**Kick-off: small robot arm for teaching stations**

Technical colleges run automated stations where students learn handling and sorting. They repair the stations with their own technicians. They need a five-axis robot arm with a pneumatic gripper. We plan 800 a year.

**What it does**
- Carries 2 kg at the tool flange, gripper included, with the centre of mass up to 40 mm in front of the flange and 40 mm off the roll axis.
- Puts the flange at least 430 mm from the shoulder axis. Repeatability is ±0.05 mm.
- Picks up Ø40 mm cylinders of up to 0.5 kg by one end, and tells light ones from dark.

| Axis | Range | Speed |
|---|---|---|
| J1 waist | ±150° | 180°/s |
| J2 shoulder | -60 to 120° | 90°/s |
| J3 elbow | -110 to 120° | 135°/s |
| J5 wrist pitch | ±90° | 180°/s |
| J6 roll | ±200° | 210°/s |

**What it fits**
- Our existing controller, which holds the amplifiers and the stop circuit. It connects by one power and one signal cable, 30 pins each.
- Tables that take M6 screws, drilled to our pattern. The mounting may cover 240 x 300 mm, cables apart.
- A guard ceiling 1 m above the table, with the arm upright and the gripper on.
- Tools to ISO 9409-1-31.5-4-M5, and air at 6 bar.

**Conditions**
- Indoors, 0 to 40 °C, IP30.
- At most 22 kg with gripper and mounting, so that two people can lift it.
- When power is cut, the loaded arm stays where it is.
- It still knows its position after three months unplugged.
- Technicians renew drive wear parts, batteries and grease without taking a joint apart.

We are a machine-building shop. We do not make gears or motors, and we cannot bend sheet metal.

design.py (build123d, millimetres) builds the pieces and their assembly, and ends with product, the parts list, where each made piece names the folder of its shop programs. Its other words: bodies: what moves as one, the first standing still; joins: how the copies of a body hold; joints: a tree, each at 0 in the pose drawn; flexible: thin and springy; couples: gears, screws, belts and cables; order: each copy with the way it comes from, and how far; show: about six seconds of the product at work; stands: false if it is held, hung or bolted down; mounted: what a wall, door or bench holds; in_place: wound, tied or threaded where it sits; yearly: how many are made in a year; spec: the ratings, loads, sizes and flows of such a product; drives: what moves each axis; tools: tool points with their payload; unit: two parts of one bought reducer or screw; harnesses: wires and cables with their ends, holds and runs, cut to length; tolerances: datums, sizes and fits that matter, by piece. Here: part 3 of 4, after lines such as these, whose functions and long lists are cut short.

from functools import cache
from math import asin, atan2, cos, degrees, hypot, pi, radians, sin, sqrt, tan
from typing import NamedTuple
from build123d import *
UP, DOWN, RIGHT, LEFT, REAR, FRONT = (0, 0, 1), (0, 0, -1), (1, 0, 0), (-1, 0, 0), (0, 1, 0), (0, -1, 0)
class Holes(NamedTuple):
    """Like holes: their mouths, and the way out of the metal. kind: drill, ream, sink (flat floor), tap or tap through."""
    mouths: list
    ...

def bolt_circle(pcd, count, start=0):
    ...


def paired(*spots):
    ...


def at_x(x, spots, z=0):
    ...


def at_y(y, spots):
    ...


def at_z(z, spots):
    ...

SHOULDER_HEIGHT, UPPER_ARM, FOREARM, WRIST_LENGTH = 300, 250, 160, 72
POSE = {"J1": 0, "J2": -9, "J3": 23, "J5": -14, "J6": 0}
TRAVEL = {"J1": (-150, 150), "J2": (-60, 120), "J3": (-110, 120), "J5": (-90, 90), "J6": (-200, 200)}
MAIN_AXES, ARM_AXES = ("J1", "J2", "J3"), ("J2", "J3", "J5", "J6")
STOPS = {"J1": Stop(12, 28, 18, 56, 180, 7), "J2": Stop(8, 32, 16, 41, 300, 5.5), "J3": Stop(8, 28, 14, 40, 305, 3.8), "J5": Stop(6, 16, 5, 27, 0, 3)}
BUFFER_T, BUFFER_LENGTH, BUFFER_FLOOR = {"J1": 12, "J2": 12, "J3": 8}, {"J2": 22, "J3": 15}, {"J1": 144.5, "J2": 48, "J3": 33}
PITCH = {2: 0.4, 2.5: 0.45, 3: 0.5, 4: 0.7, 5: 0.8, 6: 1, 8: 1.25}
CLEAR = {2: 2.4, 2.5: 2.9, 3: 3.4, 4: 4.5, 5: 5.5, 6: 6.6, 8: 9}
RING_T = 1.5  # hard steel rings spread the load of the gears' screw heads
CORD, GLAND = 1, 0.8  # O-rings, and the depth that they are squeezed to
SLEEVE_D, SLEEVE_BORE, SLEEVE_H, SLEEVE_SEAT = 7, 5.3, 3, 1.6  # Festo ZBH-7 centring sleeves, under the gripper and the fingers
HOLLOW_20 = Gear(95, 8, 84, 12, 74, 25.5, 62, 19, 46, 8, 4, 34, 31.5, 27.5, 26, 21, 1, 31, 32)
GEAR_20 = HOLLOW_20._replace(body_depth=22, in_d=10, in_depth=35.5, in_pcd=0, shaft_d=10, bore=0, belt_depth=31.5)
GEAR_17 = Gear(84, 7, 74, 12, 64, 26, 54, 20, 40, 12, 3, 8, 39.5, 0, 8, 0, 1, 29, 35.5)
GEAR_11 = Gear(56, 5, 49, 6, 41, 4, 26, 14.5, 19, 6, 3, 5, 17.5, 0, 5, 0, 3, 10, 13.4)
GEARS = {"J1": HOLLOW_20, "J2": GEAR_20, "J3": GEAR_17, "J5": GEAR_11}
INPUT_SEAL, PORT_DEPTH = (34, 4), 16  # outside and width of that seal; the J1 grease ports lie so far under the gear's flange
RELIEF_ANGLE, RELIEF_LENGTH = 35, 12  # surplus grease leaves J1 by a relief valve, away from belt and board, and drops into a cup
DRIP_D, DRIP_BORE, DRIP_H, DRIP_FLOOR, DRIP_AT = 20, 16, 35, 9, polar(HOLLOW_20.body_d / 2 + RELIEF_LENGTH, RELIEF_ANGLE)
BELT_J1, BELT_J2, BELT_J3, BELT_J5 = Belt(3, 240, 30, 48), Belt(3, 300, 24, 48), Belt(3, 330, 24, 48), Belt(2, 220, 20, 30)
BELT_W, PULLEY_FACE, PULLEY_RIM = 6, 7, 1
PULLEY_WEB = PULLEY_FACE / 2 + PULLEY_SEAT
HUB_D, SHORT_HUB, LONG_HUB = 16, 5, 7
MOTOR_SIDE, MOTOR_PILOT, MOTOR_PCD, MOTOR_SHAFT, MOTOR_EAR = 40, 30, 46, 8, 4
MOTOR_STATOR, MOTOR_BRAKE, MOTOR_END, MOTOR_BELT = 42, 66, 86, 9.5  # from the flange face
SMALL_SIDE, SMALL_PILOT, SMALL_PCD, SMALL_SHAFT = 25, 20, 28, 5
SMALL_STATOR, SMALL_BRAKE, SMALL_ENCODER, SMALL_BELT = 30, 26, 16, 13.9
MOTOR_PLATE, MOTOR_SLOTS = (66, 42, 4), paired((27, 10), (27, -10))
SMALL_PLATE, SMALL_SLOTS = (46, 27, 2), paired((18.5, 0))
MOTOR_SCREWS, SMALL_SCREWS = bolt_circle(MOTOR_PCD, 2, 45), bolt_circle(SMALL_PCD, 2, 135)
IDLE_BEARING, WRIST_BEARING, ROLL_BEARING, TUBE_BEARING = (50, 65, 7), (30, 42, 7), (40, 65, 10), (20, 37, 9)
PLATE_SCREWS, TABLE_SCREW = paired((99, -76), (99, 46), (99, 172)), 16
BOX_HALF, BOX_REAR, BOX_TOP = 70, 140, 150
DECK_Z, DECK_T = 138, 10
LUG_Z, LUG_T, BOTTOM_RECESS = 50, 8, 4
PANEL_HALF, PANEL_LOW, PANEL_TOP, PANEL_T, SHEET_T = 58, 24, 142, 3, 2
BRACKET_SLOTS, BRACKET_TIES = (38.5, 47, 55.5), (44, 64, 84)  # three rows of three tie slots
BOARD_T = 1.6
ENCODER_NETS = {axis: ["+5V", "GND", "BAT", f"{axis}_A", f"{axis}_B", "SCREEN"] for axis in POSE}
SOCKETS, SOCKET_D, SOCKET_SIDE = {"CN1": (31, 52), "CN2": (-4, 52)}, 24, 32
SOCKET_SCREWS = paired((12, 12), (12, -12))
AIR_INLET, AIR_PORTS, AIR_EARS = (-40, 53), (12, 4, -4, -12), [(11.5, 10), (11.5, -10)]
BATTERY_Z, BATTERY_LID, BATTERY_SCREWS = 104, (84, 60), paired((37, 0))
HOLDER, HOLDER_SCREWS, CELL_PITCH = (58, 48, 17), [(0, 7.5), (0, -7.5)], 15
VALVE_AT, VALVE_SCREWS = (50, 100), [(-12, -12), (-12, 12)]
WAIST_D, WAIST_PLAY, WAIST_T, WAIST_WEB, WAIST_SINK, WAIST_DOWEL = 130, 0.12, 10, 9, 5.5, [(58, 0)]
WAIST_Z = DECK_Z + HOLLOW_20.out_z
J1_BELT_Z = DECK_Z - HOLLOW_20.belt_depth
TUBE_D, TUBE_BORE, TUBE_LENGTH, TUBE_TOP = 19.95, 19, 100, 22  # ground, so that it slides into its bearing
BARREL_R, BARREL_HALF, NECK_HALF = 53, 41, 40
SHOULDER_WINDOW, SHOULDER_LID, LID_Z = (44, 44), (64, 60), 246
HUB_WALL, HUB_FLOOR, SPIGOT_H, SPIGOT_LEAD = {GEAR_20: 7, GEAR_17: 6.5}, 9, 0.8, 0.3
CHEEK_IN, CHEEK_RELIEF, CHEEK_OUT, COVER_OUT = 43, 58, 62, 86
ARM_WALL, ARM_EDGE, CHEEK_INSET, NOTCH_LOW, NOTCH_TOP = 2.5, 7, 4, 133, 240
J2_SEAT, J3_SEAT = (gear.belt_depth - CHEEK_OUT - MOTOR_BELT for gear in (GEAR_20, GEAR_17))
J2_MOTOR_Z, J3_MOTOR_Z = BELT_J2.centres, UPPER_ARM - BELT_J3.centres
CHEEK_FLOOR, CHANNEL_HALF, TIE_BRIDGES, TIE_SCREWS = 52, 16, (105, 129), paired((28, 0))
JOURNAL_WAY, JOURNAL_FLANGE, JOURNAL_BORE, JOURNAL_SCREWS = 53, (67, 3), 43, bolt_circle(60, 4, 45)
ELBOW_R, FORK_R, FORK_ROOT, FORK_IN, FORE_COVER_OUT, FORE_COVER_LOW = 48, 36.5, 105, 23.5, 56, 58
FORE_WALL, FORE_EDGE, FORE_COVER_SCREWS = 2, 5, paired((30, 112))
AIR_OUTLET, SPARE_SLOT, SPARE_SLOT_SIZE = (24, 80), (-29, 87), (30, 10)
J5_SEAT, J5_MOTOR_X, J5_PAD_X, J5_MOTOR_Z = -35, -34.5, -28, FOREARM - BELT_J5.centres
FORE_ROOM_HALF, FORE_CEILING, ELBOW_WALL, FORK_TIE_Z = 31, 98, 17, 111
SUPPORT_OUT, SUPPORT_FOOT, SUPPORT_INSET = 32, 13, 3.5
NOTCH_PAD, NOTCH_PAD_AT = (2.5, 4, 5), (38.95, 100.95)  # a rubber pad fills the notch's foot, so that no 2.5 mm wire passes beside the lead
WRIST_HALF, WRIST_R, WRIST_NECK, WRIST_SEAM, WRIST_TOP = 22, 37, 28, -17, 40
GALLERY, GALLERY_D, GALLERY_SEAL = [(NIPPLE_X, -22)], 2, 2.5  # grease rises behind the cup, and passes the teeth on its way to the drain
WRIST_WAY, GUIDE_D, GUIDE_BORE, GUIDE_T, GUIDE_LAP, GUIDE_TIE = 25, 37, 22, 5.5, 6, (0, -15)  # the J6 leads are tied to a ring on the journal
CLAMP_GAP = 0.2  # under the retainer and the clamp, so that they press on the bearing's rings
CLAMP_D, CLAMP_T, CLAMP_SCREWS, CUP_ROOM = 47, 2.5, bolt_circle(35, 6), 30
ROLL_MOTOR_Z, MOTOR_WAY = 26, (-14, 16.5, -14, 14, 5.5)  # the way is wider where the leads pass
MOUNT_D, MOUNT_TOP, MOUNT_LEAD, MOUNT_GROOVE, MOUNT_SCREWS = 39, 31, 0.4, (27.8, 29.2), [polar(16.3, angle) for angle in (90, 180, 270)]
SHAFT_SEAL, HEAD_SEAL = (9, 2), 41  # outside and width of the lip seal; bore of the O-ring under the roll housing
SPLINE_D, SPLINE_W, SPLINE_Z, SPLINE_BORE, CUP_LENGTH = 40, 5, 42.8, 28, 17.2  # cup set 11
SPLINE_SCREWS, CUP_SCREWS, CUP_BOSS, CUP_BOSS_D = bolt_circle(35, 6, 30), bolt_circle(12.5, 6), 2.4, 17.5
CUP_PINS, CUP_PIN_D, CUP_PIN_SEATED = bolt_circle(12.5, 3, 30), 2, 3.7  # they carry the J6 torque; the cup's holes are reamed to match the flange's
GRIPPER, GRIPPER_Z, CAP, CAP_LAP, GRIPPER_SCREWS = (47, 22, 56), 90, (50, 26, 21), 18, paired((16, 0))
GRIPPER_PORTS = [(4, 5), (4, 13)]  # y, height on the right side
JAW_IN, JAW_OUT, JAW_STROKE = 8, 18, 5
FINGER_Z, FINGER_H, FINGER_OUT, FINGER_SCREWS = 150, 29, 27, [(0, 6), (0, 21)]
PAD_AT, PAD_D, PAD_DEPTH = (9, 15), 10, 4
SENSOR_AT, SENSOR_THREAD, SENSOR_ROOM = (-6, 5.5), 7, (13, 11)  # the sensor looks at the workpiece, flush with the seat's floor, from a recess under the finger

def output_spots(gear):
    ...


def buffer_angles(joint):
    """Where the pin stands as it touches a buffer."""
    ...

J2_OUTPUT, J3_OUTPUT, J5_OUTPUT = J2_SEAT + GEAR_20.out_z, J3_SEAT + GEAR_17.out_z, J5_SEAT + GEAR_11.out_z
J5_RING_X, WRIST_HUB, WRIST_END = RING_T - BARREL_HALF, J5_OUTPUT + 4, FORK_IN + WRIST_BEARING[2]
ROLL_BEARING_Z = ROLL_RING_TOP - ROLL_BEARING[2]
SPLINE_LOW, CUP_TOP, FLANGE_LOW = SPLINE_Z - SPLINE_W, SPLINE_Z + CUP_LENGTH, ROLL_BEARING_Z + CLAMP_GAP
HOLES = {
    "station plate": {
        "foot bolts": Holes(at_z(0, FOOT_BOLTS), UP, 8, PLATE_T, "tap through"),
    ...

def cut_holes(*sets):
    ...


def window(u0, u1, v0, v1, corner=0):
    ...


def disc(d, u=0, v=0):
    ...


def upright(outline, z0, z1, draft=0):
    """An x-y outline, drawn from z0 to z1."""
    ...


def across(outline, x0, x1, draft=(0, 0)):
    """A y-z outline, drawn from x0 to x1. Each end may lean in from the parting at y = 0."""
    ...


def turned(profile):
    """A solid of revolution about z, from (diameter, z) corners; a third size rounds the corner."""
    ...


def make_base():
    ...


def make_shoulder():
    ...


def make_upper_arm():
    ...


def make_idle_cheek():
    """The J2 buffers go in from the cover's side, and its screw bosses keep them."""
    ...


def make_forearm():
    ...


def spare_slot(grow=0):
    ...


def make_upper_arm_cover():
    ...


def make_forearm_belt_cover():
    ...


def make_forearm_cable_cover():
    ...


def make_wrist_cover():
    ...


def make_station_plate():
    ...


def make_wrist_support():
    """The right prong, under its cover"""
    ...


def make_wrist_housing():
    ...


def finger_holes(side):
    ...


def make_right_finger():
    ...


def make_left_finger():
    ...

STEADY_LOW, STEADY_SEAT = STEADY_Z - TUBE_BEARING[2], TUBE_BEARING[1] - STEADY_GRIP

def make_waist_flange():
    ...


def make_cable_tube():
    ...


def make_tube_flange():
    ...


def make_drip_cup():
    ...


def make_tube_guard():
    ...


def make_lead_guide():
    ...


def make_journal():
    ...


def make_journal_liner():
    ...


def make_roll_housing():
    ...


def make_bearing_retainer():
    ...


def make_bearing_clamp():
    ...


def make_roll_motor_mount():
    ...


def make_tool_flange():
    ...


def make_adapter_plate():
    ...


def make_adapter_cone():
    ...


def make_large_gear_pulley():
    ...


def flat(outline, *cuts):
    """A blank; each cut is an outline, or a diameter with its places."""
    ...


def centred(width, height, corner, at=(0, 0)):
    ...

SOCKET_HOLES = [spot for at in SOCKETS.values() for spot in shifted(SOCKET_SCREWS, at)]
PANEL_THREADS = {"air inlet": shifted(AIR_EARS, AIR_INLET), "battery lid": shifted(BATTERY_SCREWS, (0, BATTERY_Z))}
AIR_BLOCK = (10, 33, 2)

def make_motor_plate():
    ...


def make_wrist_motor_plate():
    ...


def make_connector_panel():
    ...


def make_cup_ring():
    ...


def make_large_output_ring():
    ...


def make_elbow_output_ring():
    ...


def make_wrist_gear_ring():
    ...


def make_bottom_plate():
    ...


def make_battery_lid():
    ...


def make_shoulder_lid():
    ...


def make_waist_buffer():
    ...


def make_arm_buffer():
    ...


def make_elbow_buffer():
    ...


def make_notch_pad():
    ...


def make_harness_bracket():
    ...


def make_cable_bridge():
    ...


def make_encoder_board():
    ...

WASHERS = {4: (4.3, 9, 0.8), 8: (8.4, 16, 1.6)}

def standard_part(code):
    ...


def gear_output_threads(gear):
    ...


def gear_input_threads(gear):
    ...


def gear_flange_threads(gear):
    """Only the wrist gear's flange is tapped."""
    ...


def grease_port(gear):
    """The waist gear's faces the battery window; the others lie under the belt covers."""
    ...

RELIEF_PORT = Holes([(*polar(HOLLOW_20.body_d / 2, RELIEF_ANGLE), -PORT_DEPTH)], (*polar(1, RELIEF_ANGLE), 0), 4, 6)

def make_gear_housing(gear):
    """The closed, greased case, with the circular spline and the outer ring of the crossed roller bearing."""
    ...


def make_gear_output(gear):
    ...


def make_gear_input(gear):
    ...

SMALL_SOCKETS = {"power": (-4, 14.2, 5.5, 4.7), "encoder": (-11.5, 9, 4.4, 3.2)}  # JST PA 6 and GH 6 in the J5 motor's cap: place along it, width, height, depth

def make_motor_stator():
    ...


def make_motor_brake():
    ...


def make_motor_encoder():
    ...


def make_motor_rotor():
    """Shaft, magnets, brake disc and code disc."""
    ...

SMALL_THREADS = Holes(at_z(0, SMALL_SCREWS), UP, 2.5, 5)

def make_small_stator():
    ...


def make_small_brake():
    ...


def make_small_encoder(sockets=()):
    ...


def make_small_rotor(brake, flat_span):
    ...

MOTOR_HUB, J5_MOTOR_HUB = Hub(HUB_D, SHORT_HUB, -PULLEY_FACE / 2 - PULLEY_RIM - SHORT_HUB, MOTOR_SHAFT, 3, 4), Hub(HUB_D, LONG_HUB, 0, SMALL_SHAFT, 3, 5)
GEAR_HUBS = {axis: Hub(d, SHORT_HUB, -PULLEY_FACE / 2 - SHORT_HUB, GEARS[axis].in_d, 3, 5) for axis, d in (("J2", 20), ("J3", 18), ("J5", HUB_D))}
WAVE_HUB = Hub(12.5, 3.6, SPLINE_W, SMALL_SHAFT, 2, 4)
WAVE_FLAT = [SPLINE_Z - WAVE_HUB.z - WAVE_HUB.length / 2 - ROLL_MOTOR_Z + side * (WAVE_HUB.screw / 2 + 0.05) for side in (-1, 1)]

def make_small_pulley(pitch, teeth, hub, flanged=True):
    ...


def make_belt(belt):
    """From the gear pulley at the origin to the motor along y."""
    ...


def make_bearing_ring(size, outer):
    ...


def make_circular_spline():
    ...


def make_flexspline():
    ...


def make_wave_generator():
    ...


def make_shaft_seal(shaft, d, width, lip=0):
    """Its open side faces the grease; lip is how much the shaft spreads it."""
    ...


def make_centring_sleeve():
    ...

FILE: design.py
def make_blanking_grommet():
    inside = FORE_COVER_OUT - FORE_WALL
    with BuildPart() as grommet:
        add(upright(spare_slot(0.7), inside, inside - 1.5, 30))
        add(upright(spare_slot(-0.05), inside, FORE_COVER_OUT))
        add(upright(spare_slot(0.7), FORE_COVER_OUT, FORE_COVER_OUT + 0.6, 30))
    return grommet.part


SOCKET_DEPTH, SOCKET_PINS = 8, bolt_circle(4, 4) + bolt_circle(10, 10) + bolt_circle(16, 16)
SOCKET_THREADS = Holes(at_z(0, SOCKET_SCREWS), UP, 3, 3)


def make_cable_socket():
    """Its flange lies behind the panel, so that it comes off with its wires on."""
    with BuildPart() as socket:
        add(upright(centred(SOCKET_SIDE, SOCKET_SIDE, 3), -SOCKET_THREADS.depth, 0))
        add(turned([(0, -SOCKET_DEPTH), (SOCKET_D, -SOCKET_DEPTH), (SOCKET_D, 18), (SOCKET_D - 3, 18), (SOCKET_D - 3, 8), (0, 8)]))
        with Locations(*at_z(11, SOCKET_PINS)):
            Cylinder(0.5, 6)
        cut_holes(SOCKET_THREADS)
    return socket.part


AIR_IN, AIR_OUT = -4, 21


def make_air_connector():
    with BuildPart() as block:
        add(upright(centred(*AIR_BLOCK), AIR_IN, AIR_OUT - 3))
        add(upright(flat(window(0, 14.5, -14, 14, 2), (CLEAR[3], AIR_EARS)), 0, 3))
        with Locations(*[(0, y, AIR_OUT - 1.5) for y in AIR_PORTS]):
            Cylinder(3.7, 3)
            Hole(2)
    return block.part


HOLDER_THREADS = Holes(at_z(0, HOLDER_SCREWS), UP, 3, 7)
CELL_AXIS, CELL_LENGTH = -12, 50.3


def make_battery_holder():
    length, width, depth = HOLDER
    with BuildPart() as holder:
        add(upright(centred(length, width, 2), CELL_AXIS - 2.5, 0))
        for x in (1 - length / 2, length / 2 - 1):
            add(upright(centred(2, width - 4, 0, (x, 0)), -depth, CELL_AXIS - 2.5))
        for k in (-1, 0, 1):
            add(across(disc(14.3, k * CELL_PITCH, CELL_AXIS), -CELL_LENGTH / 2, CELL_LENGTH / 2), mode=Mode.SUBTRACT)
        cut_holes(HOLDER_THREADS)
    return holder.part


def make_cell():
    return turned([(0, 0), (13.5, 0), (14.3, 0.5), (14.3, 48.6), (13.5, 49.1), (5.1, 49.1), (5.1, CELL_LENGTH), (0, CELL_LENGTH)])


VALVE_PORTS, VALVE_END = [(8, 13), (8, 5), (-1, 9)], 26  # supply, open, shut


def make_valve_body():
    with BuildPart() as valve:
        add(upright(window(-6, 13, -20, VALVE_END - 4, 1), 0, 18))
        add(upright(flat(window(-16, 0, -17, 17, 2), (CLEAR[3], VALVE_SCREWS)), 0, 3))
        with Locations(*[Plane(mouth, z_dir=REAR) for mouth in at_y(VALVE_END - 2, VALVE_PORTS)]):
            Cylinder(3.7, 4)
        cut_holes(Holes(at_y(VALVE_END, VALVE_PORTS), REAR, 4, 12))
    return valve.part


def make_valve_coil():
    with BuildPart() as coil:
        add(upright(window(-2, 13, -42, -20, 2), 0.5, 19))
        fillet(coil.edges().group_by(Axis.Z)[-1], 1.5)
    return coil.part


def hexagon_fitting(thread, shank, flats, height, nose, bore=0):
    with BuildPart() as fitting:
        add(turned([(0, -shank), (thread, -shank), (thread, height), *nose, (0, nose[-1][1])]))
        with BuildSketch():
            RegularPolygon(flats / 2, 6, major_radius=False)
        extrude(amount=height)
        if bore:
            cut_holes(Holes([(0, 0, nose[-1][1])], UP, bore, 6))
    return fitting.part


def make_grease_nipple():
    return hexagon_fitting(4, 5, 7, 4, [(3.5, 6), (6, 9), (6, 10.5), (4, 12)])


def make_gear_nipple():
    return hexagon_fitting(4, 4, 6, 2, [(5.5, 2), (5.5, 3), (4.5, 3), (1.5, 1.5)])


def make_relief_valve():
    """Drawn shut: the grease lifts the poppet at its tip."""
    return hexagon_fitting(4, 4, 7, 4, [(6, 4), (6, RELIEF_LENGTH - 1), (4, RELIEF_LENGTH - 1), (4, RELIEF_LENGTH)])


def make_nipple_cap():
    return turned([(6, 6), (9, 6), (11, 8), (11, 13), (9, 16), (4, 17.5), (0, 17.5), (0, 12), (6, 12)])


FITTING_LENGTH, COUPLING_LENGTH, SENSOR_LENGTH = 12, 18, 9


def make_hose_coupling():
    top = COUPLING_LENGTH
    return turned([(2.5, -10), (4, -10), (4, 3), (6, 4), (6, 8), (7.6, 9), (7.6, top - 3), (6, top - 3), (6, top - 1.5), (7.6, top - 1.5), (7.6, top), (4, top), (4, 7), (2.5, 7)])


def make_air_fitting():
    return hexagon_fitting(3, 3, 6.6, 4, [(7, 4), (7, FITTING_LENGTH)], 4)


def make_colour_sensor():
    return hexagon_fitting(4, SENSOR_THREAD, 6, 2, [(4.5, 2), (4.5, SENSOR_LENGTH)])


TIE_MOUNT_H = 5.5


def make_tie_mount():
    """The bundle lies on it along x."""
    with BuildPart() as mount:
        add(upright(centred(9, 7, 1), 0, TIE_MOUNT_H))
        add(upright(centred(5, 8, 0), 1.8, 4), mode=Mode.SUBTRACT)
        add(upright(disc(3), -5, 0))
    return mount.part


GRIPPER_THREADS = [Holes(at_z(SLEEVE_SEAT, GRIPPER_SCREWS), DOWN, 3, 6.5), Holes(at_x(GRIPPER[0] / 2, GRIPPER_PORTS), RIGHT, 3, 4)]
JAW_ROOT = GRIPPER_Z + GRIPPER[2] - 8 - FINGER_Z
JAW_THREADS = Holes(at_x(JAW_OUT - SLEEVE_SEAT, FINGER_SCREWS), RIGHT, 4, JAW_OUT - SLEEVE_SEAT - JAW_IN)


def make_gripper_body():
    width, depth, height = GRIPPER
    with BuildPart() as gripper:
        add(upright(centred(width, depth, 1.5), 0, height))
        for side in (1, -1):
            add(upright(centred(5, 3, 0, (side * width / 2, -3)), 0, height - CAP_LAP), mode=Mode.SUBTRACT)  # sensor slot
            add(upright(centred(JAW_OUT - JAW_IN + JAW_STROKE, 14.1, 0, (side * (JAW_IN + JAW_OUT + JAW_STROKE) / 2, 0)), height - 8.05, height), mode=Mode.SUBTRACT)  # jaw guide
        cut_holes(*GRIPPER_THREADS, Holes(at_z(0, GRIPPER_SCREWS), DOWN, SLEEVE_D, SLEEVE_SEAT), Holes(at_y(-depth / 2, paired((11, 7))), FRONT, 3.3, depth))
    return gripper.part


def make_gripper_cap():
    with BuildPart() as cap:
        add(upright(centred(*CAP[:2], 3), -CAP_LAP, CAP[2] - CAP_LAP))
        fillet(cap.edges().group_by(Axis.Z)[-1], 1)
        add(upright(centred(*GRIPPER[:2], 1.5), -CAP_LAP, 0), mode=Mode.SUBTRACT)
        for side in (1, -1):
            add(upright(centred(JAW_OUT - JAW_IN + JAW_STROKE + 0.4, 10.4, 0, (side * (JAW_IN + JAW_OUT + JAW_STROKE) / 2, 0)), 0, CAP[2]), mode=Mode.SUBTRACT)
    return cap.part


def make_gripper_jaw():
    with BuildPart() as jaw:
        add(upright(window(JAW_IN, JAW_OUT, -7, 7), JAW_ROOT, JAW_ROOT + 7.95))
        add(upright(window(JAW_IN, JAW_OUT, -5, 5), JAW_ROOT, FINGER_H - 3))
        cut_holes(JAW_THREADS, Holes(at_x(JAW_OUT, FINGER_SCREWS), RIGHT, SLEEVE_D, SLEEVE_SEAT))
    return jaw.part


# Where everything sits

TO_RIGHT, TO_LEFT = Plane.YZ.location, Plane((0, 0, 0), x_dir=FRONT, z_dir=LEFT).location
TO_REAR, FLIP = Plane((0, 0, 0), x_dir=LEFT, z_dir=REAR).location, Rot(0, 180, 0)

BASE = Pos(0, 0, TABLE_SCREW)
SHOULDER = BASE * Rot(0, 0, POSE["J1"])
ARM = SHOULDER * Pos(0, 0, SHOULDER_HEIGHT) * Rot(POSE["J2"], 0, 0)
FORE = ARM * Pos(0, 0, UPPER_ARM) * Rot(POSE["J3"], 0, 0)
WRIST = FORE * Pos(0, 0, FOREARM) * Rot(POSE["J5"], 0, 0)
HAND = WRIST * Rot(0, 0, POSE["J6"])

WAIST = SHOULDER * Pos(0, 0, WAIST_Z)
TUBE, GUIDE = WAIST * Pos(0, 0, TUBE_TOP - TUBE_LENGTH), WRIST * Pos(WRIST_END, 0, 0) * TO_RIGHT
J2_HUB, J3_HUB = SHOULDER * Pos(J2_OUTPUT + HUB_WALL[GEAR_20], 0, SHOULDER_HEIGHT) * TO_RIGHT, FORE * Pos(J3_OUTPUT + HUB_WALL[GEAR_17], 0, 0) * TO_RIGHT
PANEL = BASE * Pos(0, BOX_REAR, 0) * TO_REAR
BATTERY = PANEL * Pos(0, BATTERY_Z, PANEL_T)
INLET, OUTLET = PANEL * Pos(*AIR_INLET, PANEL_T), FORE * Pos(BARREL_HALF, *AIR_OUTLET) * TO_RIGHT
VALVE = BASE * Pos(*VALVE_AT, BOX_TOP + 1)
GRIP, FINGERS = HAND * Pos(0, 0, GRIPPER_Z), HAND * Pos(0, 0, FINGER_Z)

GEAR_AT = {"J1": BASE * Pos(0, 0, DECK_Z), "J2": ARM * Pos(J2_SEAT, 0, 0) * TO_RIGHT,
           "J3": ARM * Pos(J3_SEAT, 0, UPPER_ARM) * TO_RIGHT, "J5": FORE * Pos(J5_SEAT, 0, FOREARM) * TO_RIGHT}
MOTOR_AT = {"J1": BASE * Pos(0, BELT_J1.centres, J1_BELT_Z - MOTOR_BELT), "J2": ARM * Pos(-CHEEK_OUT, 0, J2_MOTOR_Z) * TO_LEFT,
            "J3": ARM * Pos(-CHEEK_OUT, 0, J3_MOTOR_Z) * TO_LEFT * Rot(0, 0, 180), "J5": FORE * Pos(J5_MOTOR_X, 0, J5_MOTOR_Z) * TO_LEFT, "J6": WRIST * Pos(0, 0, ROLL_MOTOR_Z)}
GEAR_PULLEY_AT = {axis: GEAR_AT[axis] * Pos(0, 0, -gear.belt_depth) * Rot(180 * (axis in GEAR_HUBS), 0, 0) for axis, gear in GEARS.items()}
MOTOR_PULLEY_AT = {axis: MOTOR_AT[axis] * Pos(0, 0, MOTOR_BELT) * Rot(180, 0, 0) for axis in MAIN_AXES} | {"J5": MOTOR_AT["J5"] * Pos(0, 0, SMALL_BELT - PULLEY_FACE / 2 - PULLEY_RIM - LONG_HUB)}
CUP_SET_AT = WRIST * Pos(0, 0, SPLINE_Z) * Rot(180, 0, 0)
IDLE_BEARING_AT = [ARM * Pos(BARREL_HALF - IDLE_BEARING[2], 0, z) * TO_RIGHT for z in (0, UPPER_ARM)]
TUBE_BEARING_AT, DRIP_CUP = GEAR_PULLEY_AT["J1"] * Pos(0, 0, STEADY_LOW), BASE * Pos(*DRIP_AT, LUG_Z)


def buffer_places(frame, joint):
    """One buffer lies face down, the other face up."""
    floor, (low, high) = frame * Pos(BUFFER_FLOOR[joint], 0, 0) * TO_RIGHT, buffer_angles(joint)
    return [floor * Pos(0, 0, BUFFER_T[joint]) * Rot(0, 0, low) * Rot(180, 0, 0), floor * Rot(0, 0, high)]


def on(frame, holes, lift=0):
    """A place over each hole, lifted by the thickness that is clamped."""
    return [frame * Plane(Vector(mouth) + Vector(holes.out) * lift, z_dir=holes.out).location for mouth in holes.mouths]


def down_in(frame, holes):
    return on(frame, holes, -holes.depth)


def over(frame, spots, z, out=UP):
    return on(frame, Holes(at_z(z, spots), out, 0, 0))


# Set screws, and all screws in gears, pulleys, motors and links, go in with thread lock; those of the gears are class 12.9.
FASTENERS = {
    "Table screw": (f"ISO4762 M6x{TABLE_SCREW}", on(BASE, HOLES["station plate"]["table screws"])),
    "Foot washer": ("ISO7089 M8", on(BASE, HOLES["base"]["washer seats"], -1)),
    "Foot bolt": ("ISO4762 M8x30", on(BASE, HOLES["base"]["washer seats"], WASHERS[8][2] - 1)),
    "Earth washer": ("ISO7089 M4", on(BASE, HOLES["base"]["earth seat"], -1) + on(BASE, HOLES["base"]["earth stud"]) + on(SHOULDER, HOLES["shoulder"]["earth stud"])),
    "Earth screw": ("ISO4762 M4x8", on(BASE, HOLES["base"]["earth seat"], WASHERS[4][2] - 1) + on(BASE, HOLES["base"]["earth stud"], WASHERS[4][2])
                    + on(SHOULDER, HOLES["shoulder"]["earth stud"], WASHERS[4][2])),
    "J1 gear screw": ("ISO4762 M3x16", on(BASE, HOLES["base"]["gear"], GEAR_20.flange_t)),
    "J1 output screw": ("ISO4762 M4x16", on(WAIST, HOLES["waist flange"]["gear"], RING_T)),
    "J1 pulley screw": ("ISO7380 M3x8", on(GEAR_AT["J1"], gear_input_threads(HOLLOW_20), PULLEY_WEB)),
    "J1 plate screw": ("ISO4762 M4x12", on(BASE, HOLES["base"]["motor plate"], MOTOR_PLATE[2])),
    "Waist dowel": ("ISO2338 5x10", on(WAIST, HOLES["waist flange"]["dowel"], -5)),
    "Shoulder screw": ("ISO4762 M5x12", on(SHOULDER, HOLES["shoulder"]["waist"], WAIST_T - WAIST_SINK)),
    "Board screw": ("ISO4762 M3x8", on(BASE, HOLES["base"]["board"], BOARD_T)),
    "Bracket screw": ("ISO4762 M3x8", on(BASE, HOLES["base"]["bracket"], SHEET_T)),
    "Drip cup screw": ("ISO4762 M3x6", on(DRIP_CUP, HOLES["drip cup"]["screw"], SHEET_T)),
    "Bottom screw": ("ISO7380 M3x8", on(BASE, HOLES["base"]["bottom plate"], SHEET_T)),
    "Panel screw": ("ISO4762 M3x8", on(BASE, HOLES["base"]["panel"], PANEL_T)),
    "Socket screw": ("ISO4762 M3x6", over(PANEL, SOCKET_HOLES, PANEL_T) + over(PANEL, PANEL_THREADS["air inlet"], PANEL_T + 3)),
    "Battery lid screw": ("ISO4762 M3x5", over(BATTERY, BATTERY_SCREWS, SHEET_T)),
    "Holder screw": ("ISO4762 M3x8", on(BATTERY, HOLDER_THREADS, SHEET_T)),
    "Valve screw": ("ISO4762 M3x8", on(BASE, HOLES["base"]["valve"], 3)),
    "Shoulder lid screw": ("ISO7380 M3x8", on(SHOULDER, HOLES["shoulder"]["lid"], SHEET_T)),
    "Barrel plug": ("ISO4026 M4x5", on(SHOULDER, HOLES["shoulder"]["plug"], -0.3)),
    "J2 gear screw": ("ISO4762 M3x16", on(ARM, HOLES["upper arm"]["J2 gear"], GEAR_20.flange_t)),
    "J2 output screw": ("ISO4762 M4x14", over(J2_HUB, output_spots(GEAR_20), RING_T)),
    "J2 plate screw": ("ISO4762 M4x12", on(ARM, HOLES["upper arm"]["J2 motor"], MOTOR_PLATE[2])),
    "J3 gear screw": ("ISO4762 M3x16", on(ARM, HOLES["upper arm"]["J3 gear"], GEAR_17.flange_t)),
    "J3 output screw": ("ISO4762 M3x12", over(J3_HUB, output_spots(GEAR_17), RING_T)),
    "J3 plate screw": ("ISO4762 M4x12", on(ARM, HOLES["upper arm"]["J3 motor"], MOTOR_PLATE[2])),
    "Cheek dowel": ("ISO2338 4x20", on(ARM, HOLES["upper arm"]["dowels"], -9)),
    "Cheek screw": ("ISO4762 M5x30", on(ARM, HOLES["upper arm"]["cheek"], CHEEK_OUT - CHEEK_IN)),

    "Journal screw": ("ISO4762 M3x8", on(ARM, HOLES["idle cheek"]["journals"], JOURNAL_FLANGE[1])),
    "Bridge screw": ("ISO7380 M3x8", on(ARM, HOLES["idle cheek"]["bridges"], SHEET_T)),
    "Right cover screw": ("ISO4762 M3x8", on(ARM, HOLES["idle cheek"]["cover"], ARM_WALL)),
    "Left cover screw": ("ISO4762 M3x8", on(ARM, HOLES["upper arm"]["cover"], ARM_WALL)),
    "J5 gear screw": ("ISO4762 M3x10", on(FORE, HOLES["forearm"]["J5 gear"], RING_T)),
    "J5 output screw": ("ISO4762 M3x8", over(WRIST * TO_RIGHT, output_spots(GEAR_11), WRIST_HUB)),
    "J5 plate screw": ("ISO4762 M3x8", on(FORE, HOLES["forearm"]["motor plate"], SMALL_PLATE[2])),
    "J5 motor screw": ("ISO4762 M2.5x6", on(MOTOR_AT["J5"], SMALL_THREADS, SMALL_PLATE[2])),
    "J5 set screw": J5_MOTOR_HUB.screws(MOTOR_PULLEY_AT["J5"]),
    "Support dowel": ("ISO2338 4x20", on(FORE, HOLES["forearm"]["dowels"], FORE_CEILING - FORK_ROOT)),
    "Support screw": ("ISO4762 M4x20", on(FORE, HOLES["forearm"]["support"], SUPPORT_FOOT)),
    "Outlet screw": ("ISO4762 M3x8", on(FORE, HOLES["forearm"]["air outlet"], 3)),
    "Belt cover screw": ("ISO4762 M3x8", on(FORE, HOLES["forearm"]["cover"], FORE_WALL)),
    "Cable cover screw": ("ISO4762 M3x8", on(FORE, HOLES["wrist support"]["cover"], FORE_WALL)),
    "Wrist cover screw": ("ISO4762 M3x8", on(WRIST, HOLES["wrist housing"]["cover"], FORE_WALL)),
    "Drain screw": ("ISO4762 M4x6", on(WRIST, HOLES["wrist housing"]["drain"])),
    "J6 motor screw": ("ISO4762 M2.5x8", on(WRIST, HOLES["roll motor mount"]["motor"])),
    "Mount screw": ("ISO4762 M2x8", on(WRIST, HOLES["roll motor mount"]["wrist"])),
    "Mount seal": (f"ORING {MOUNT_D - 2 * CORD}x{CORD}", [WRIST * Pos(0, 0, sum(MOUNT_GROOVE) / 2)]),
    "Head seal": (f"ORING {HEAD_SEAL}x{CORD}", [WRIST * Pos(0, 0, WRIST_TOP + GLAND / 2)]),
    "Gallery seal": (f"ORING {GALLERY_SEAL}x{CORD}", on(WRIST, HOLES["wrist housing"]["gallery seal"], -GLAND / 2)),
    "J6 set screw": WAVE_HUB.screws(CUP_SET_AT),
    "Spline screw": ("ISO4762 M2.5x10", on(WRIST, HOLES["roll housing"]["spline"], SPLINE_W)),
    "Roll housing screw": ("ISO4762 M3x30", down_in(WRIST, HOLES["wrist housing"]["heads"])),
    "Clamp screw": ("ISO7380 M2.5x6", on(HAND, HOLES["tool flange"]["clamp"], CLAMP_GAP + CLAMP_T)),
    "Cup pin": (f"ISO8734 {CUP_PIN_D}x6", down_in(HAND, HOLES["tool flange"]["cup pins"])),
    "Cup screw": ("ISO4762 M2x8", on(HAND, HOLES["tool flange"]["cup"], CUP_BOSS + RING_T)),
    "Retainer screw": ("ISO7380 M2.5x6", on(WRIST, HOLES["bearing retainer"]["heads"], -1.5)),
    "Tool dowel": ("ISO2338 5x10", on(HAND, HOLES["tool flange"]["pin"], -5)),
    "Tool screw": ("ISO4762 M5x12", on(HAND, HOLES["adapter plate"]["flange"])),
    "Cone screw": ("ISO4762 M4x12", on(HAND, HOLES["adapter cone"]["screws"])),
    "Cone dowel": ("ISO2338 5x10", down_in(HAND, HOLES["adapter plate"]["cone dowel"])),
    "Gripper screw": ("ISO4762 M3x12", over(GRIP, GRIPPER_SCREWS, -HOLES["adapter cone"]["gripper"].depth, DOWN)),
}
for axis in MAIN_AXES:
    FASTENERS[f"{axis} motor screw"] = ("ISO4762 M4x8", over(MOTOR_AT[axis], MOTOR_SCREWS, -MOTOR_EAR, DOWN))
    FASTENERS[f"{axis} set screw"] = MOTOR_HUB.screws(MOTOR_PULLEY_AT[axis])
for axis, hub in GEAR_HUBS.items():
    FASTENERS[f"{axis} gear set screw"] = hub.screws(GEAR_PULLEY_AT[axis])
for axis, frame, name in (("J1", WAIST, "waist flange"), ("J2", SHOULDER, "shoulder"), ("J3", ARM, "idle cheek"), ("J5", WRIST, "wrist housing")):
    FASTENERS[f"{axis} stop pin"] = (f"ISO8734 {STOPS[axis].d}x{STOPS[axis].length}", down_in(frame, HOLES[name]["stop pin"]))
for name, side in (("Right", 1), ("Left", -1)):
    flank = Holes(at_x(side * FINGER_OUT, FINGER_SCREWS), (side, 0, 0), 0, 0)
    FASTENERS[f"{name} finger washer"] = ("ISO7089 M4", on(FINGERS, flank))
    FASTENERS[f"{name} finger screw"] = ("ISO4762 M4x16", on(FINGERS, flank, WASHERS[4][2]))

NIPPLE = on(WRIST, HOLES["wrist housing"]["nipple"])[0]
SENSOR = down_in(FINGERS, finger_holes(-1)["sensor"])[0] * FLIP
RELIEF = on(GEAR_AT["J1"], RELIEF_PORT)[0]
FITTINGS = on(GRIP, GRIPPER_THREADS[1])
COUPLINGS = over(OUTLET, [(0, port) for port in AIR_PORTS[:2]], AIR_OUT)
SLEEVES = on(HAND, HOLES["adapter cone"]["sleeves"]) + on(FINGERS, finger_holes(1)["sleeves"]) + on(FINGERS, finger_holes(-1)["sleeves"])
TIE_MOUNTS = [frame * Plane(holes.mouths[0], x_dir=Vector(holes.out).cross(across_bundle), z_dir=holes.out).location for frame, holes, across_bundle in (
    (SHOULDER, HOLES["shoulder"]["tie mount"], Vector(LEFT)), (FORE, HOLES["forearm"]["tie mount"], Vector(REAR)), (FORE, HOLES["wrist support"]["tie mount"], Vector(REAR)),
    (HAND, HOLES["adapter plate"]["tie mount 1"], Vector(DOWN)), (HAND, HOLES["adapter plate"]["tie mount 2"], Vector(DOWN)),
    (GUIDE, HOLES["lead guide"]["tie mount"], Vector(GUIDE_TIE)), (FORE, HOLES["forearm"]["hand tie"], Vector(DOWN)))]


def fasteners(name):
    code, places = FASTENERS[name]
    return [place * standard_part(code) for place in places]


if __name__ == "__main__":
    stator, brake, encoder, rotor, motor_plate = make_motor_stator(), make_motor_brake(), make_motor_encoder(), make_motor_rotor(), make_motor_plate()
    arm_shell, journal, bridge, socket = make_upper_arm_cover(), make_journal(), make_cable_bridge(), make_cable_socket()
    assembly = Compound(children=[
        BASE * make_station_plate(),  # Station plate-1
        BASE * make_base(),  # Base-1
        BASE * Pos(0, 0, BOTTOM_RECESS - SHEET_T) * make_bottom_plate(),  # Bottom plate-1
        BASE * Pos(0, 0, LUG_Z) * FLIP * make_encoder_board(),  # Encoder board-1
        *[BASE * place * make_harness_bracket() for place in (Pos(0, 0, LUG_Z) * FLIP, Pos(0, 0, LUG_Z - SHEET_T))],  # Harness bracket
        DRIP_CUP * make_drip_cup(),  # Drip cup-1
        PANEL * make_connector_panel(),  # Connector panel-1
        PANEL * Pos(*SOCKETS["CN1"]) * socket,  # Power socket-1
        PANEL * Pos(*SOCKETS["CN2"]) * socket,  # Signal socket-1
        *[place * make_air_connector() for place in (INLET, OUTLET)],  # Air connector
        BATTERY * make_battery_lid(),  # Battery lid-1
        BATTERY * make_battery_holder(),  # Battery holder-1
        *[BATTERY * Pos(-CELL_LENGTH / 2, k * CELL_PITCH, CELL_AXIS) * TO_RIGHT * make_cell() for k in (-1, 0, 1)],  # Backup cell
        VALVE * make_valve_body(),  # Valve body-1
        VALVE * make_valve_coil(),  # Valve coil-1
        *[MOTOR_AT[axis] * stator for axis in MAIN_AXES],  # Motor stator
        *[MOTOR_AT[axis] * brake for axis in MAIN_AXES],  # Motor brake
        *[MOTOR_AT[axis] * encoder for axis in MAIN_AXES],  # Motor encoder
        *[MOTOR_AT[axis] * rotor for axis in MAIN_AXES],  # Motor rotor
        *[MOTOR_AT[axis] * motor_plate for axis in MAIN_AXES],  # Motor plate
        GEAR_AT["J1"] * make_gear_housing(HOLLOW_20),  # J1 gear housing-1
        GEAR_AT["J1"] * make_gear_input(HOLLOW_20),  # J1 gear input-1
        GEAR_AT["J1"] * Pos(0, 0, -HOLLOW_20.body_depth) * make_shaft_seal(HOLLOW_20.shaft_d, *INPUT_SEAL, lip=1),  # J1 gear seal-1
        RELIEF * make_relief_valve(),  # Relief valve-1
        SHOULDER * Pos(0, 0, DECK_Z) * make_gear_output(HOLLOW_20),  # J1 gear output-1
        *[on(GEAR_AT[axis], grease_port(gear))[0] * make_gear_nipple() for axis, gear in GEARS.items()],  # Gear nipple
        GEAR_PULLEY_AT["J1"] * make_large_gear_pulley(),  # Large gear pulley-1
        MOTOR_PULLEY_AT["J1"] * make_small_pulley(BELT_J1.pitch, BELT_J1.motor_teeth, MOTOR_HUB),  # J1 motor pulley-1
        GEAR_PULLEY_AT["J1"] * make_belt(BELT_J1),  # J1 belt-1
        WAIST * make_waist_flange(),  # Waist flange-1
        WAIST * make_tube_flange(),  # Tube flange-1
        TUBE * make_cable_tube(),  # Cable tube-1
        *[place * make_tube_guard() for place in (TUBE, WAIST * Pos(0, 0, TUBE_TOP) * FLIP)],  # Tube guard
        TUBE_BEARING_AT * make_bearing_ring(TUBE_BEARING, False),  # Tube bearing inner-1
        TUBE_BEARING_AT * make_bearing_ring(TUBE_BEARING, True),  # Tube bearing outer-1
        BASE * Pos(0, 0, BUFFER_FLOOR["J1"]) * make_waist_buffer(),  # Waist buffer-1
        *[place * make_arm_buffer() for place in buffer_places(ARM, "J2")],  # Arm buffer
        *[place * make_elbow_buffer() for place in buffer_places(FORE, "J3")],  # Elbow buffer
        FORE * Pos(BARREL_HALF, *NOTCH_PAD_AT) * TO_RIGHT * make_notch_pad(),  # Notch pad-1
        J2_HUB * make_large_output_ring(),  # Large output ring-1
        SHOULDER * make_shoulder(),  # Shoulder-1
        SHOULDER * Pos(0, BARREL_R, LID_Z) * TO_REAR * make_shoulder_lid(),  # Shoulder lid-1
        SHOULDER * Pos(J2_SEAT, 0, SHOULDER_HEIGHT) * TO_RIGHT * make_gear_output(GEAR_20),  # J2 gear output-1
        GEAR_AT["J2"] * make_gear_housing(GEAR_20),  # J2 gear housing-1
        GEAR_AT["J2"] * make_gear_input(GEAR_20),  # J2 gear input-1
        MOTOR_PULLEY_AT["J2"] * make_small_pulley(BELT_J2.pitch, BELT_J2.motor_teeth, MOTOR_HUB),  # J2 motor pulley-1
        GEAR_PULLEY_AT["J2"] * make_small_pulley(BELT_J2.pitch, BELT_J2.gear_teeth, GEAR_HUBS["J2"], flanged=False),  # J2 gear pulley-1
        GEAR_PULLEY_AT["J2"] * Rot(0, 0, 180) * make_belt(BELT_J2),  # J2 belt-1
        ARM * make_upper_arm(),  # Upper arm-1
        ARM * make_idle_cheek(),  # Idle cheek-1
        *[ARM * Pos(CHEEK_FLOOR, 0, z) * TO_RIGHT * journal for z in (0, UPPER_ARM)],  # Journal
        *[ARM * Pos(CHEEK_FLOOR, 0, z) * TO_RIGHT * make_journal_liner() for z in (0, UPPER_ARM)],  # Journal liner
        *[place * make_bearing_ring(IDLE_BEARING, False) for place in IDLE_BEARING_AT],  # Idle bearing inner
        *[place * make_bearing_ring(IDLE_BEARING, True) for place in IDLE_BEARING_AT],  # Idle bearing outer
        *[ARM * Pos(CHEEK_OUT, 0, z) * TO_RIGHT * bridge for z in TIE_BRIDGES],  # Cable bridge
        *[ARM * side * arm_shell for side in (TO_RIGHT, TO_LEFT)],  # Upper arm cover
        GEAR_AT["J3"] * make_gear_housing(GEAR_17),  # J3 gear housing-1
        GEAR_AT["J3"] * make_gear_input(GEAR_17),  # J3 gear input-1
        FORE * Pos(J3_SEAT, 0, 0) * TO_RIGHT * make_gear_output(GEAR_17),  # J3 gear output-1
        J3_HUB * make_elbow_output_ring(),  # Elbow output ring-1
        GEAR_PULLEY_AT["J3"] * make_small_pulley(BELT_J3.pitch, BELT_J3.gear_teeth, GEAR_HUBS["J3"], flanged=False),  # J3 gear pulley-1
        MOTOR_PULLEY_AT["J3"] * make_small_pulley(BELT_J3.pitch, BELT_J3.motor_teeth, MOTOR_HUB),  # J3 motor pulley-1
        GEAR_PULLEY_AT["J3"] * make_belt(BELT_J3),  # J3 belt-1
        FORE * make_forearm(),  # Forearm-1
        FORE * make_wrist_support(),  # Wrist support-1
        FORE * TO_LEFT * make_forearm_belt_cover(),  # Forearm belt cover-1
        FORE * TO_RIGHT * make_forearm_cable_cover(),  # Forearm cable cover-1
        FORE * TO_RIGHT * make_blanking_grommet(),  # Blanking grommet-1
        *[place * make_tie_mount() for place in TIE_MOUNTS],  # Tie mount
        MOTOR_AT["J5"] * make_wrist_motor_plate(),  # Wrist motor plate-1
        MOTOR_AT["J5"] * make_small_stator(),  # J5 motor stator-1
        MOTOR_AT["J5"] * Pos(0, 0, -SMALL_STATOR) * make_small_brake(),  # J5 motor brake-1
        MOTOR_AT["J5"] * Pos(0, 0, -SMALL_STATOR - SMALL_BRAKE) * make_small_encoder(SMALL_SOCKETS),  # J5 motor encoder-1
        MOTOR_AT["J5"] * make_small_rotor(SMALL_BRAKE, (2.5, 15)),  # J5 motor rotor-1
        MOTOR_PULLEY_AT["J5"] * make_small_pulley(BELT_J5.pitch, BELT_J5.motor_teeth, J5_MOTOR_HUB),  # J5 motor pulley-1
        GEAR_PULLEY_AT["J5"] * make_small_pulley(BELT_J5.pitch, BELT_J5.gear_teeth, GEAR_HUBS["J5"], flanged=False),  # J5 gear pulley-1
        GEAR_PULLEY_AT["J5"] * make_belt(BELT_J5),  # J5 belt-1
        GEAR_AT["J5"] * make_gear_housing(GEAR_11),  # J5 gear housing-1
        GEAR_AT["J5"] * make_gear_input(GEAR_11),  # J5 gear input-1
        FORE * Pos(-BARREL_HALF, 0, FOREARM) * TO_RIGHT * make_wrist_gear_ring(),  # Wrist gear ring-1
        WRIST * Pos(J5_SEAT, 0, 0) * TO_RIGHT * make_gear_output(GEAR_11),  # J5 gear output-1
        WRIST * Pos(FORK_IN, 0, 0) * TO_RIGHT * make_bearing_ring(WRIST_BEARING, False),  # Wrist bearing inner-1
        WRIST * Pos(FORK_IN, 0, 0) * TO_RIGHT * make_bearing_ring(WRIST_BEARING, True),  # Wrist bearing outer-1
        WRIST * make_wrist_housing(),  # Wrist housing-1
        GUIDE * make_lead_guide(),  # Lead guide-1
        WRIST * FLIP * make_wrist_cover(),  # Wrist cover-1
        NIPPLE * make_grease_nipple(),  # Grease nipple-1
        NIPPLE * make_nipple_cap(),  # Nipple cap-1
        MOTOR_AT["J6"] * make_small_stator(),  # J6 motor stator-1
        MOTOR_AT["J6"] * Pos(0, 0, -SMALL_STATOR) * make_small_encoder(),  # J6 motor encoder-1
        MOTOR_AT["J6"] * make_small_rotor(0, WAVE_FLAT),  # J6 motor rotor-1
        WRIST * make_roll_motor_mount(),  # Roll motor mount-1
        WRIST * Pos(0, 0, MOUNT_TOP - SHAFT_SEAL[1]) * make_shaft_seal(SMALL_SHAFT, *SHAFT_SEAL),  # Shaft seal-1
        CUP_SET_AT * make_wave_generator(),  # J6 wave generator-1
        CUP_SET_AT * make_circular_spline(),  # J6 circular spline-1
        HAND * make_flexspline(),  # J6 flexspline-1
        HAND * Pos(0, 0, CUP_TOP - CUP_BOSS - RING_T) * make_cup_ring(),  # Cup ring-1
        WRIST * make_roll_housing(),  # Roll housing-1
        WRIST * make_bearing_retainer(),  # Bearing retainer-1
        WRIST * Pos(0, 0, ROLL_BEARING_Z) * make_bearing_ring(ROLL_BEARING, True),  # Roll bearing outer-1
        HAND * Pos(0, 0, ROLL_BEARING_Z) * make_bearing_ring(ROLL_BEARING, False),  # Roll bearing inner-1
        HAND * make_bearing_clamp(),  # Bearing clamp-1
        HAND * make_tool_flange(),  # Tool flange-1
        HAND * make_adapter_plate(),  # Adapter plate-1
        HAND * make_adapter_cone(),  # Adapter cone-1
        GRIP * make_gripper_body(),  # Gripper body-1
        GRIP * Pos(0, 0, GRIPPER[2]) * make_gripper_cap(),  # Gripper cap-1
        *[FINGERS * Rot(0, 0, turn) * make_gripper_jaw() for turn in (0, 180)],  # Gripper jaw
        *[place * make_air_fitting() for place in FITTINGS],  # Air fitting
        *[place * make_hose_coupling() for place in COUPLINGS],  # Hose coupling
        *[place * make_centring_sleeve() for place in SLEEVES],  # Centring sleeve
        FINGERS * make_right_finger(),  # Right finger-1
        FINGERS * make_left_finger(),  # Left finger-1
        *[on(FINGERS, finger_holes(side)["pad"])[0] * upright(disc(PAD_D), -PAD_DEPTH, 1) for side in (1, -1)],  # Finger pad
        SENSOR * make_colour_sensor(),  # Colour sensor-1
        *fasteners("Table screw"),  # Table screw
        *fasteners("Foot washer"),  # Foot washer
        *fasteners("Foot bolt"),  # Foot bolt
        *fasteners("Earth washer"),  # Earth washer
        *fasteners("Earth screw"),  # Earth screw
        *fasteners("J1 stop pin"),  # J1 stop pin
        *fasteners("J2 stop pin"),  # J2 stop pin
        *fasteners("J3 stop pin"),  # J3 stop pin
        *fasteners("J5 stop pin"),  # J5 stop pin
        *fasteners("J1 gear screw"),  # J1 gear screw
        *fasteners("J1 output screw"),  # J1 output screw
        *fasteners("J1 plate screw"),  # J1 plate screw
        *fasteners("Waist dowel"),  # Waist dowel
        *fasteners("Shoulder screw"),  # Shoulder screw
        *fasteners("Board screw"),  # Board screw
        *fasteners("Bracket screw"),  # Bracket screw
        *fasteners("Drip cup screw"),  # Drip cup screw
        *fasteners("Bottom screw"),  # Bottom screw
        *fasteners("Panel screw"),  # Panel screw
        *fasteners("Socket screw"),  # Socket screw
        *fasteners("Battery lid screw"),  # Battery lid screw
        *fasteners("Holder screw"),  # Holder screw
        *fasteners("Valve screw"),  # Valve screw
        *fasteners("Shoulder lid screw"),  # Shoulder lid screw
        *fasteners("Barrel plug"),  # Barrel plug
        *fasteners("J2 gear screw"),  # J2 gear screw
        *fasteners("J2 output screw"),  # J2 output screw
        *fasteners("J2 plate screw"),  # J2 plate screw
        *fasteners("J3 gear screw"),  # J3 gear screw
        *fasteners("J3 output screw"),  # J3 output screw
        *fasteners("J3 plate screw"),  # J3 plate screw
        *fasteners("Cheek dowel"),  # Cheek dowel
        *fasteners("Cheek screw"),  # Cheek screw
        *fasteners("Journal screw"),  # Journal screw
        *fasteners("Bridge screw"),  # Bridge screw
        *fasteners("Right cover screw"),  # Right cover screw
        *fasteners("Left cover screw"),  # Left cover screw
        *fasteners("J5 gear screw"),  # J5 gear screw
        *fasteners("J5 output screw"),  # J5 output screw
        *fasteners("J5 plate screw"),  # J5 plate screw
        *fasteners("J5 motor screw"),  # J5 motor screw
        *fasteners("J5 set screw"),  # J5 set screw
        *fasteners("J5 gear set screw"),  # J5 gear set screw
        *fasteners("Support dowel"),  # Support dowel
        *fasteners("Support screw"),  # Support screw
        *fasteners("Outlet screw"),  # Outlet screw
        *fasteners("Belt cover screw"),  # Belt cover screw
        *fasteners("Cable cover screw"),  # Cable cover screw
        *fasteners("Wrist cover screw"),  # Wrist cover screw
        *fasteners("Drain screw"),  # Drain screw
        *fasteners("J6 motor screw"),  # J6 motor screw
        *fasteners("Mount screw"),  # Mount screw
        *fasteners("Mount seal"),  # Mount seal
        *fasteners("Head seal"),  # Head seal
        *fasteners("Gallery seal"),  # Gallery seal
        *fasteners("J6 set screw"),  # J6 set screw
        *fasteners("Spline screw"),  # Spline screw
        *fasteners("Roll housing screw"),  # Roll housing screw
        *fasteners("Clamp screw"),  # Clamp screw
        *fasteners("Cup pin"),  # Cup pin
        *fasteners("Cup screw"),  # Cup screw
        *fasteners("Retainer screw"),  # Retainer screw
        *fasteners("Tool dowel"),  # Tool dowel
        *fasteners("Tool screw"),  # Tool screw
        *fasteners("Cone screw"),  # Cone screw
        *fasteners("Cone dowel"),  # Cone dowel
        *fasteners("Gripper screw"),  # Gripper screw
        *fasteners("Right finger washer"),  # Right finger washer
        *fasteners("Left finger washer"),  # Left finger washer
        *fasteners("Right finger screw"),  # Right finger screw
        *fasteners("Left finger screw"),  # Left finger screw
        *fasteners("J1 pulley screw"),  # J1 pulley screw
        *fasteners("J1 motor screw"),  # J1 motor screw
        *fasteners("J1 set screw"),  # J1 set screw
        *fasteners("J2 gear set screw"),  # J2 gear set screw
        *fasteners("J2 motor screw"),  # J2 motor screw
        *fasteners("J2 set screw"),  # J2 set screw
        *fasteners("J3 gear set screw"),  # J3 gear set screw
        *fasteners("J3 motor screw"),  # J3 motor screw
        *fasteners("J3 set screw"),  # J3 set screw
    ])


# The product

def point(frame, *xyz):
    return [round(value, 3) for value in (frame * Pos(*xyz)).position]


def way(frame, direction=UP):
    return [round(value, 5) for value in (frame * Pos(*direction)).position - frame.position]


def copies(*names):
    """Every copy of a fastener, the numbered copy, or else the only one."""
    found = []
    for name in names:
        count = len(FASTENERS[name][1]) if name in FASTENERS else 1
        found += [name] if name[0] == "@" or name[-2] == "-" else [f"{name}-{k + 1}" for k in range(count)]
    return found


def made(material, finish, *names):
    return {name: {"folder": name.lower().replace(" ", "_"), "material": material, "finish": finish} for name in names}


def bought(title, material, finish, grams, *tapped, stud=None):
    threads = [{"male": False, "d": holes.d, "pitch": PITCH[holes.d], "from": mouth, "to": tuple(Vector(mouth) - Vector(holes.out) * holes.depth)} for holes in tapped for mouth in holes.mouths]
    if stud:
        threads.append({"male": True, "d": stud[0], "pitch": PITCH[stud[0]], "from": [0, 0, 0], "to": [0, 0, -stud[1]]})
    return {"bought": title, "material": material, "finish": finish, "grams": grams, "threads": threads}


def gear_unit(axis, title, grams):
    gear = GEARS[axis]
    return {f"{axis} gear housing": bought(title, "alloy steel", "grey steel", grams[0], grease_port(gear), *[RELIEF_PORT] * bool(gear.bore), *[gear_flange_threads(gear)] * (gear is GEAR_11)),
            **({f"{axis} gear seal": bought(title, "rubber NBR", "black rubber", grams[3])} if gear.bore else {}),
            f"{axis} gear output": bought(title, "bearing steel", "bright steel", grams[1], gear_output_threads(gear)),
            f"{axis} gear input": bought(title, "alloy steel", "bright steel", grams[2], *[gear_input_threads(gear)] * bool(gear.in_pcd))}


def belt_set(axis, belt, hub):
    form, grams = {2: "GT2", 3: "HTD 3M"}[belt.pitch], {2: {20: 6, 30: 7}, 3: {24: 12, 30: 16, 48: 30}}[belt.pitch]

    def pulley(teeth, hub, remark=""):
        return bought(f"timing pulley {form}, {teeth} teeth, {BELT_W} mm belt, bore {hub.bore}{remark}", "aluminium 6061", "aluminium", grams[teeth], *hub.threads())

    return {f"{axis} belt": bought(f"timing belt {form}, {belt.pitch} mm pitch, {BELT_W} wide, endless, {belt.length} long", "rubber", "black rubber", round(belt.length * belt.pitch / 200)) | {"flexible": True},
            f"{axis} motor pulley": pulley(belt.motor_teeth, hub),
            **({f"{axis} gear pulley": pulley(belt.gear_teeth, GEAR_HUBS[axis], ", without flanges")} if axis in GEAR_HUBS else {})}


def fastener(code):
    """The stop pins and cup pins are hardened; all else is plain stock."""
    norm, size = code.split()
    if norm == "ISO8734":
        return bought(f"hardened dowel pin {size.replace('x', ' m6 x ')}, steel, ISO 8734", "hardened steel, 60 HRC", "ground steel", round(standard_part(code).volume * 0.00785, 1))
    return {"bought": code, "material": "rubber NBR", "finish": "black rubber"} if norm == "ORING" else {"bought": code, "finish": "zinc steel"}


def bearing(name, title, grams):
    return {f"{name} {ring}": bought(title, "bearing steel", "bright steel", share * grams) for ring, share in (("inner", 0.4), ("outer", 0.6))}


def put(frame, direction, travel, *names):
    """One step for each name, all from the same side; a tuple goes in together."""
    return [{"put": copies(*([name] if isinstance(name, str) else name)), "from": way(frame, direction), "travel": travel} for name in names]


def bench(name, first, *steps):
    return [{"group": name, "steps": [{"put": copies(*([first] if isinstance(first, str) else first))}, *sum(steps, [])]}]


def gear_parts(axis):
    return f"{axis} gear housing", f"{axis} gear output", f"{axis} gear input"


def motor_parts(axis):
    return tuple(f"Motor {part}-{axis[1]}" for part in ("stator", "brake", "encoder", "rotor"))


def set_screws(frame, name):
    return put(frame, RIGHT, 25, f"{name}-1") + put(frame, REAR, 25, f"{name}-2")


def motor_bench(axis):
    at = MOTOR_AT[axis]
    return bench(f"{axis} motor", motor_parts(axis), put(at, UP, 30, f"Motor plate-{axis[1]}"), put(at, DOWN, 90, f"{axis} motor screw"),
                 put(at, UP, 30, f"{axis} motor pulley"), set_screws(MOTOR_PULLEY_AT[axis], f"{axis} set screw"))


def pulley_steps(axis):
    at = GEAR_PULLEY_AT[axis]
    return put(at, UP, 20, f"{axis} gear pulley") + set_screws(at, f"{axis} gear set screw")


def drive_parts(axis):
    return *motor_parts(axis)[:3], f"Motor plate-{axis[1]}", f"Gear nipple-{axis[1]}", *(f"{axis} {part}" for part in ("gear housing", "gear screw", "plate screw", "motor screw", "belt"))


def hinge(name, fixed, moving, frame, direction=UP):
    joint = {"name": name, "type": "hinge", "on": fixed, "moves": moving, "at": point(frame, 0, 0, 0), "axis": way(frame, direction)}
    return joint | ({"range": [limit - POSE[name] for limit in TRAVEL[name]]} if name in TRAVEL else {})


def go(seconds, jaws, **angles):
    return {"move": {axis: angle - POSE[axis] for axis, angle in angles.items()} | {"right jaw": jaws, "left jaw": jaws}, "seconds": seconds}


# Rails, all from the controller, which also holds the five servo amplifiers, the brake outputs and the stop circuit that cuts both:
#   three phases to each motor, 100 V: J1, J2, J3 0.9 A (2.7 A peak), J5, J6 0.3 A (0.9 A peak); power socket CN1, arm harness
#   brakes of J1, J2, J3, J5, 24 V, 0.3 A each at most; CN1, arm harness
#   five encoders, 5 V, 0.4 A in all, one twisted serial pair each; signal socket CN2, signal lead, board, then waist encoder lead or arm harness
#   the screens of all these cables end on pins of their own; the board earths them to the base, and passes them on through CN2
#   protective earth from CN1 to the base, to the shoulder, and by each motor's frame to the other links
#   the 50 W motors' own leads plug into the harness in the base (J1) and under the right cover (J2, J3)
#   the J6 motor's own leads cross J5 in a loop, and plug into the arm harness under the forearm cover
#   encoder backup, 3.6 V, under 1 mA; three cells, cell lead, a diode for each cell on the board
#   colour sensor, 24 V, 0.03 A, on two of the four hand inputs; CN2, fuse on the board, arm harness, plug pair under the forearm cover, hand harness
#   gripper valve, 24 V, 0.04 A; an output of the controller, valve lead. Air at 6 bar: valve, valve hoses, arm harness, hand harness

def end(copy, by, frame, at, out, row=None, **more):
    return {"on": copy, "by": by, "at": point(frame, *at), "out": way(frame, out), **more} | ({"row": way(frame, row)} if row else {})


def hold(frame, at, along, **by):
    return {"at": point(frame, *at), "along": way(frame, along), **by}


def tied(mount, bundle, aside=0):
    return hold(TIE_MOUNTS[mount - 1], (0, aside, TIE_MOUNT_H + bundle / 2), RIGHT, tie=f"Tie mount-{mount}")


def on_bracket(side, x, row, bundle):
    """A tie under a strip in the base; on top of it, if the bundle is negative."""
    z = LUG_Z - SHEET_T * (bundle > 0) - bundle / 2
    return hold(BASE, (side * x, BRACKET_TIES[row], z), REAR, tie=f"Harness bracket-{1 + (side > 0)}")


def on_bridge(bridge, bundle, y=0):
    return hold(ARM, (CHEEK_OUT + SHEET_T + bundle / 2, y, TIE_BRIDGES[bridge - 1]), UP, tie=f"Cable bridge-{bridge}")


def led(frame, *spots):
    return [point(frame, *spot) for spot in spots]


def motor_end(axis, kind):
    if axis in MAIN_AXES:
        return motor_plug(axis, kind, -1, f"{axis} {kind} lead.plug")
    if axis == "J6":
        return cover_plug(kind, DOWN, f"J6 {kind} lead.plug")
    place = (SMALL_SIDE / 2, 0, SMALL_SOCKETS[kind][0] - SMALL_STATOR - SMALL_BRAKE)
    return end("J5 motor encoder-1", {"power": "JST PA 6", "encoder": "JST GH 6"}[kind], MOTOR_AT[axis], place, RIGHT, REAR, after="J5 plate screw-1")


def motor_plug(axis, kind, side, mate):
    """One half of a 50 W motor's plug pair: side 1 is the motor's. Those of J2 and J3 lie on the lower bridge, before and behind the trunk."""
    if axis == "J1":
        frame, row, (at, out) = BASE, UP, {"power": ((-5, 122, 13), RIGHT), "encoder": ((54, 26, 10), REAR)}[kind]
    else:
        x, y = {"power": (73, 23.5), "encoder": (68.5, 17)}[kind]
        frame, row, at, out = ARM, RIGHT, (x, y * BRANCH_SIDE[axis], TIE_BRIDGES[0]), DOWN
    return {"by": {"power": "JST PA 6", "encoder": "DF11 6"}[kind], "at": point(frame, *at), "out": way(frame, Vector(out) * side), "row": way(frame, row),
            "body": CARRIER[axis], "mates": mate, "keyed": "marked sleeve"}


def cover_plug(kind, out, mate):
    """One half of a plug pair that lies under the forearm's cable cover."""
    plug, at, row = {"power": ("JST PA 4", (47, -9, 85), REAR), "encoder": ("DF11 6", (47, 3, 85), REAR), "hand": ("PicoBlade 6", (44, -16, 100), UP)}[kind]
    return {"by": plug, "at": point(FORE, *at), "out": way(FORE, out), "row": way(FORE, row), "body": "forearm", "mates": mate}


def socket_end(copy, name):
    """The wires are soldered on at the bench, and the socket goes in with its harness"""
    frame = PANEL * Pos(*SOCKETS[name], -SOCKET_DEPTH)
    return end(copy, "solder", frame, (0, 0, 0), DOWN, pins={str(k + 1): point(frame, *spot, 0) for k, spot in enumerate(SOCKET_PINS)})


def air_end(copy, frame, port, z):
    return end(copy, "fitting", frame, (0, AIR_PORTS[port], z), UP if z > 0 else DOWN)


def hose(start, finish, colour):
    return {"kind": f"{colour} PU hose", "d": 4, "from": start, "to": finish}


def signal_cable(kind, d, plug, first, finish, nets, colours):
    return {"kind": kind, "d": d, "from": plug, "to": finish, "cores": [[net, str(first + k + 1), str(k + 1), colour, 0.08] for k, (net, colour) in enumerate(zip(nets, colours))]}


def encoder_cable(axis, first, plug="board"):
    return signal_cable("5x0.08 screened torsion robot cable, data pair twisted", 2.6, plug, first, f"{axis} encoder", ENCODER_NETS[axis], ("red", "black", "orange", "blue", "white", "green"))

def power_wires():
    wires = []
    for axis in POSE:
        gauge, amps = (24, 0.9) if axis in MAIN_AXES else (26, 0.3)
        cores = [("U", gauge, "red", amps), ("V", gauge, "white", amps), ("W", gauge, "black", amps), ("PE", gauge, "green-yellow", 0)]
        cores += [("BRAKE", 26, "yellow", 0.3), ("BRAKE_0V", 26, "blue", 0.3)] * (axis != "J6")
        wires += [[f"{axis}_{net}", f"CN1.{len(wires) + k + 1}", f"{axis} power.{k + 1}", f"AWG{size} PTFE flex {colour}", load] for k, (net, size, colour, load) in enumerate(cores)]
    return wires


def lead_cores(axis, kind):
    if kind == "encoder":
        return {"cables": [encoder_cable(axis, 0, "plug")]}
    return {"wires": [[net, f"plug.{pin[-1]}", pin, *rest] for net, _, pin, *rest in power_wires() if net.startswith(axis)]}
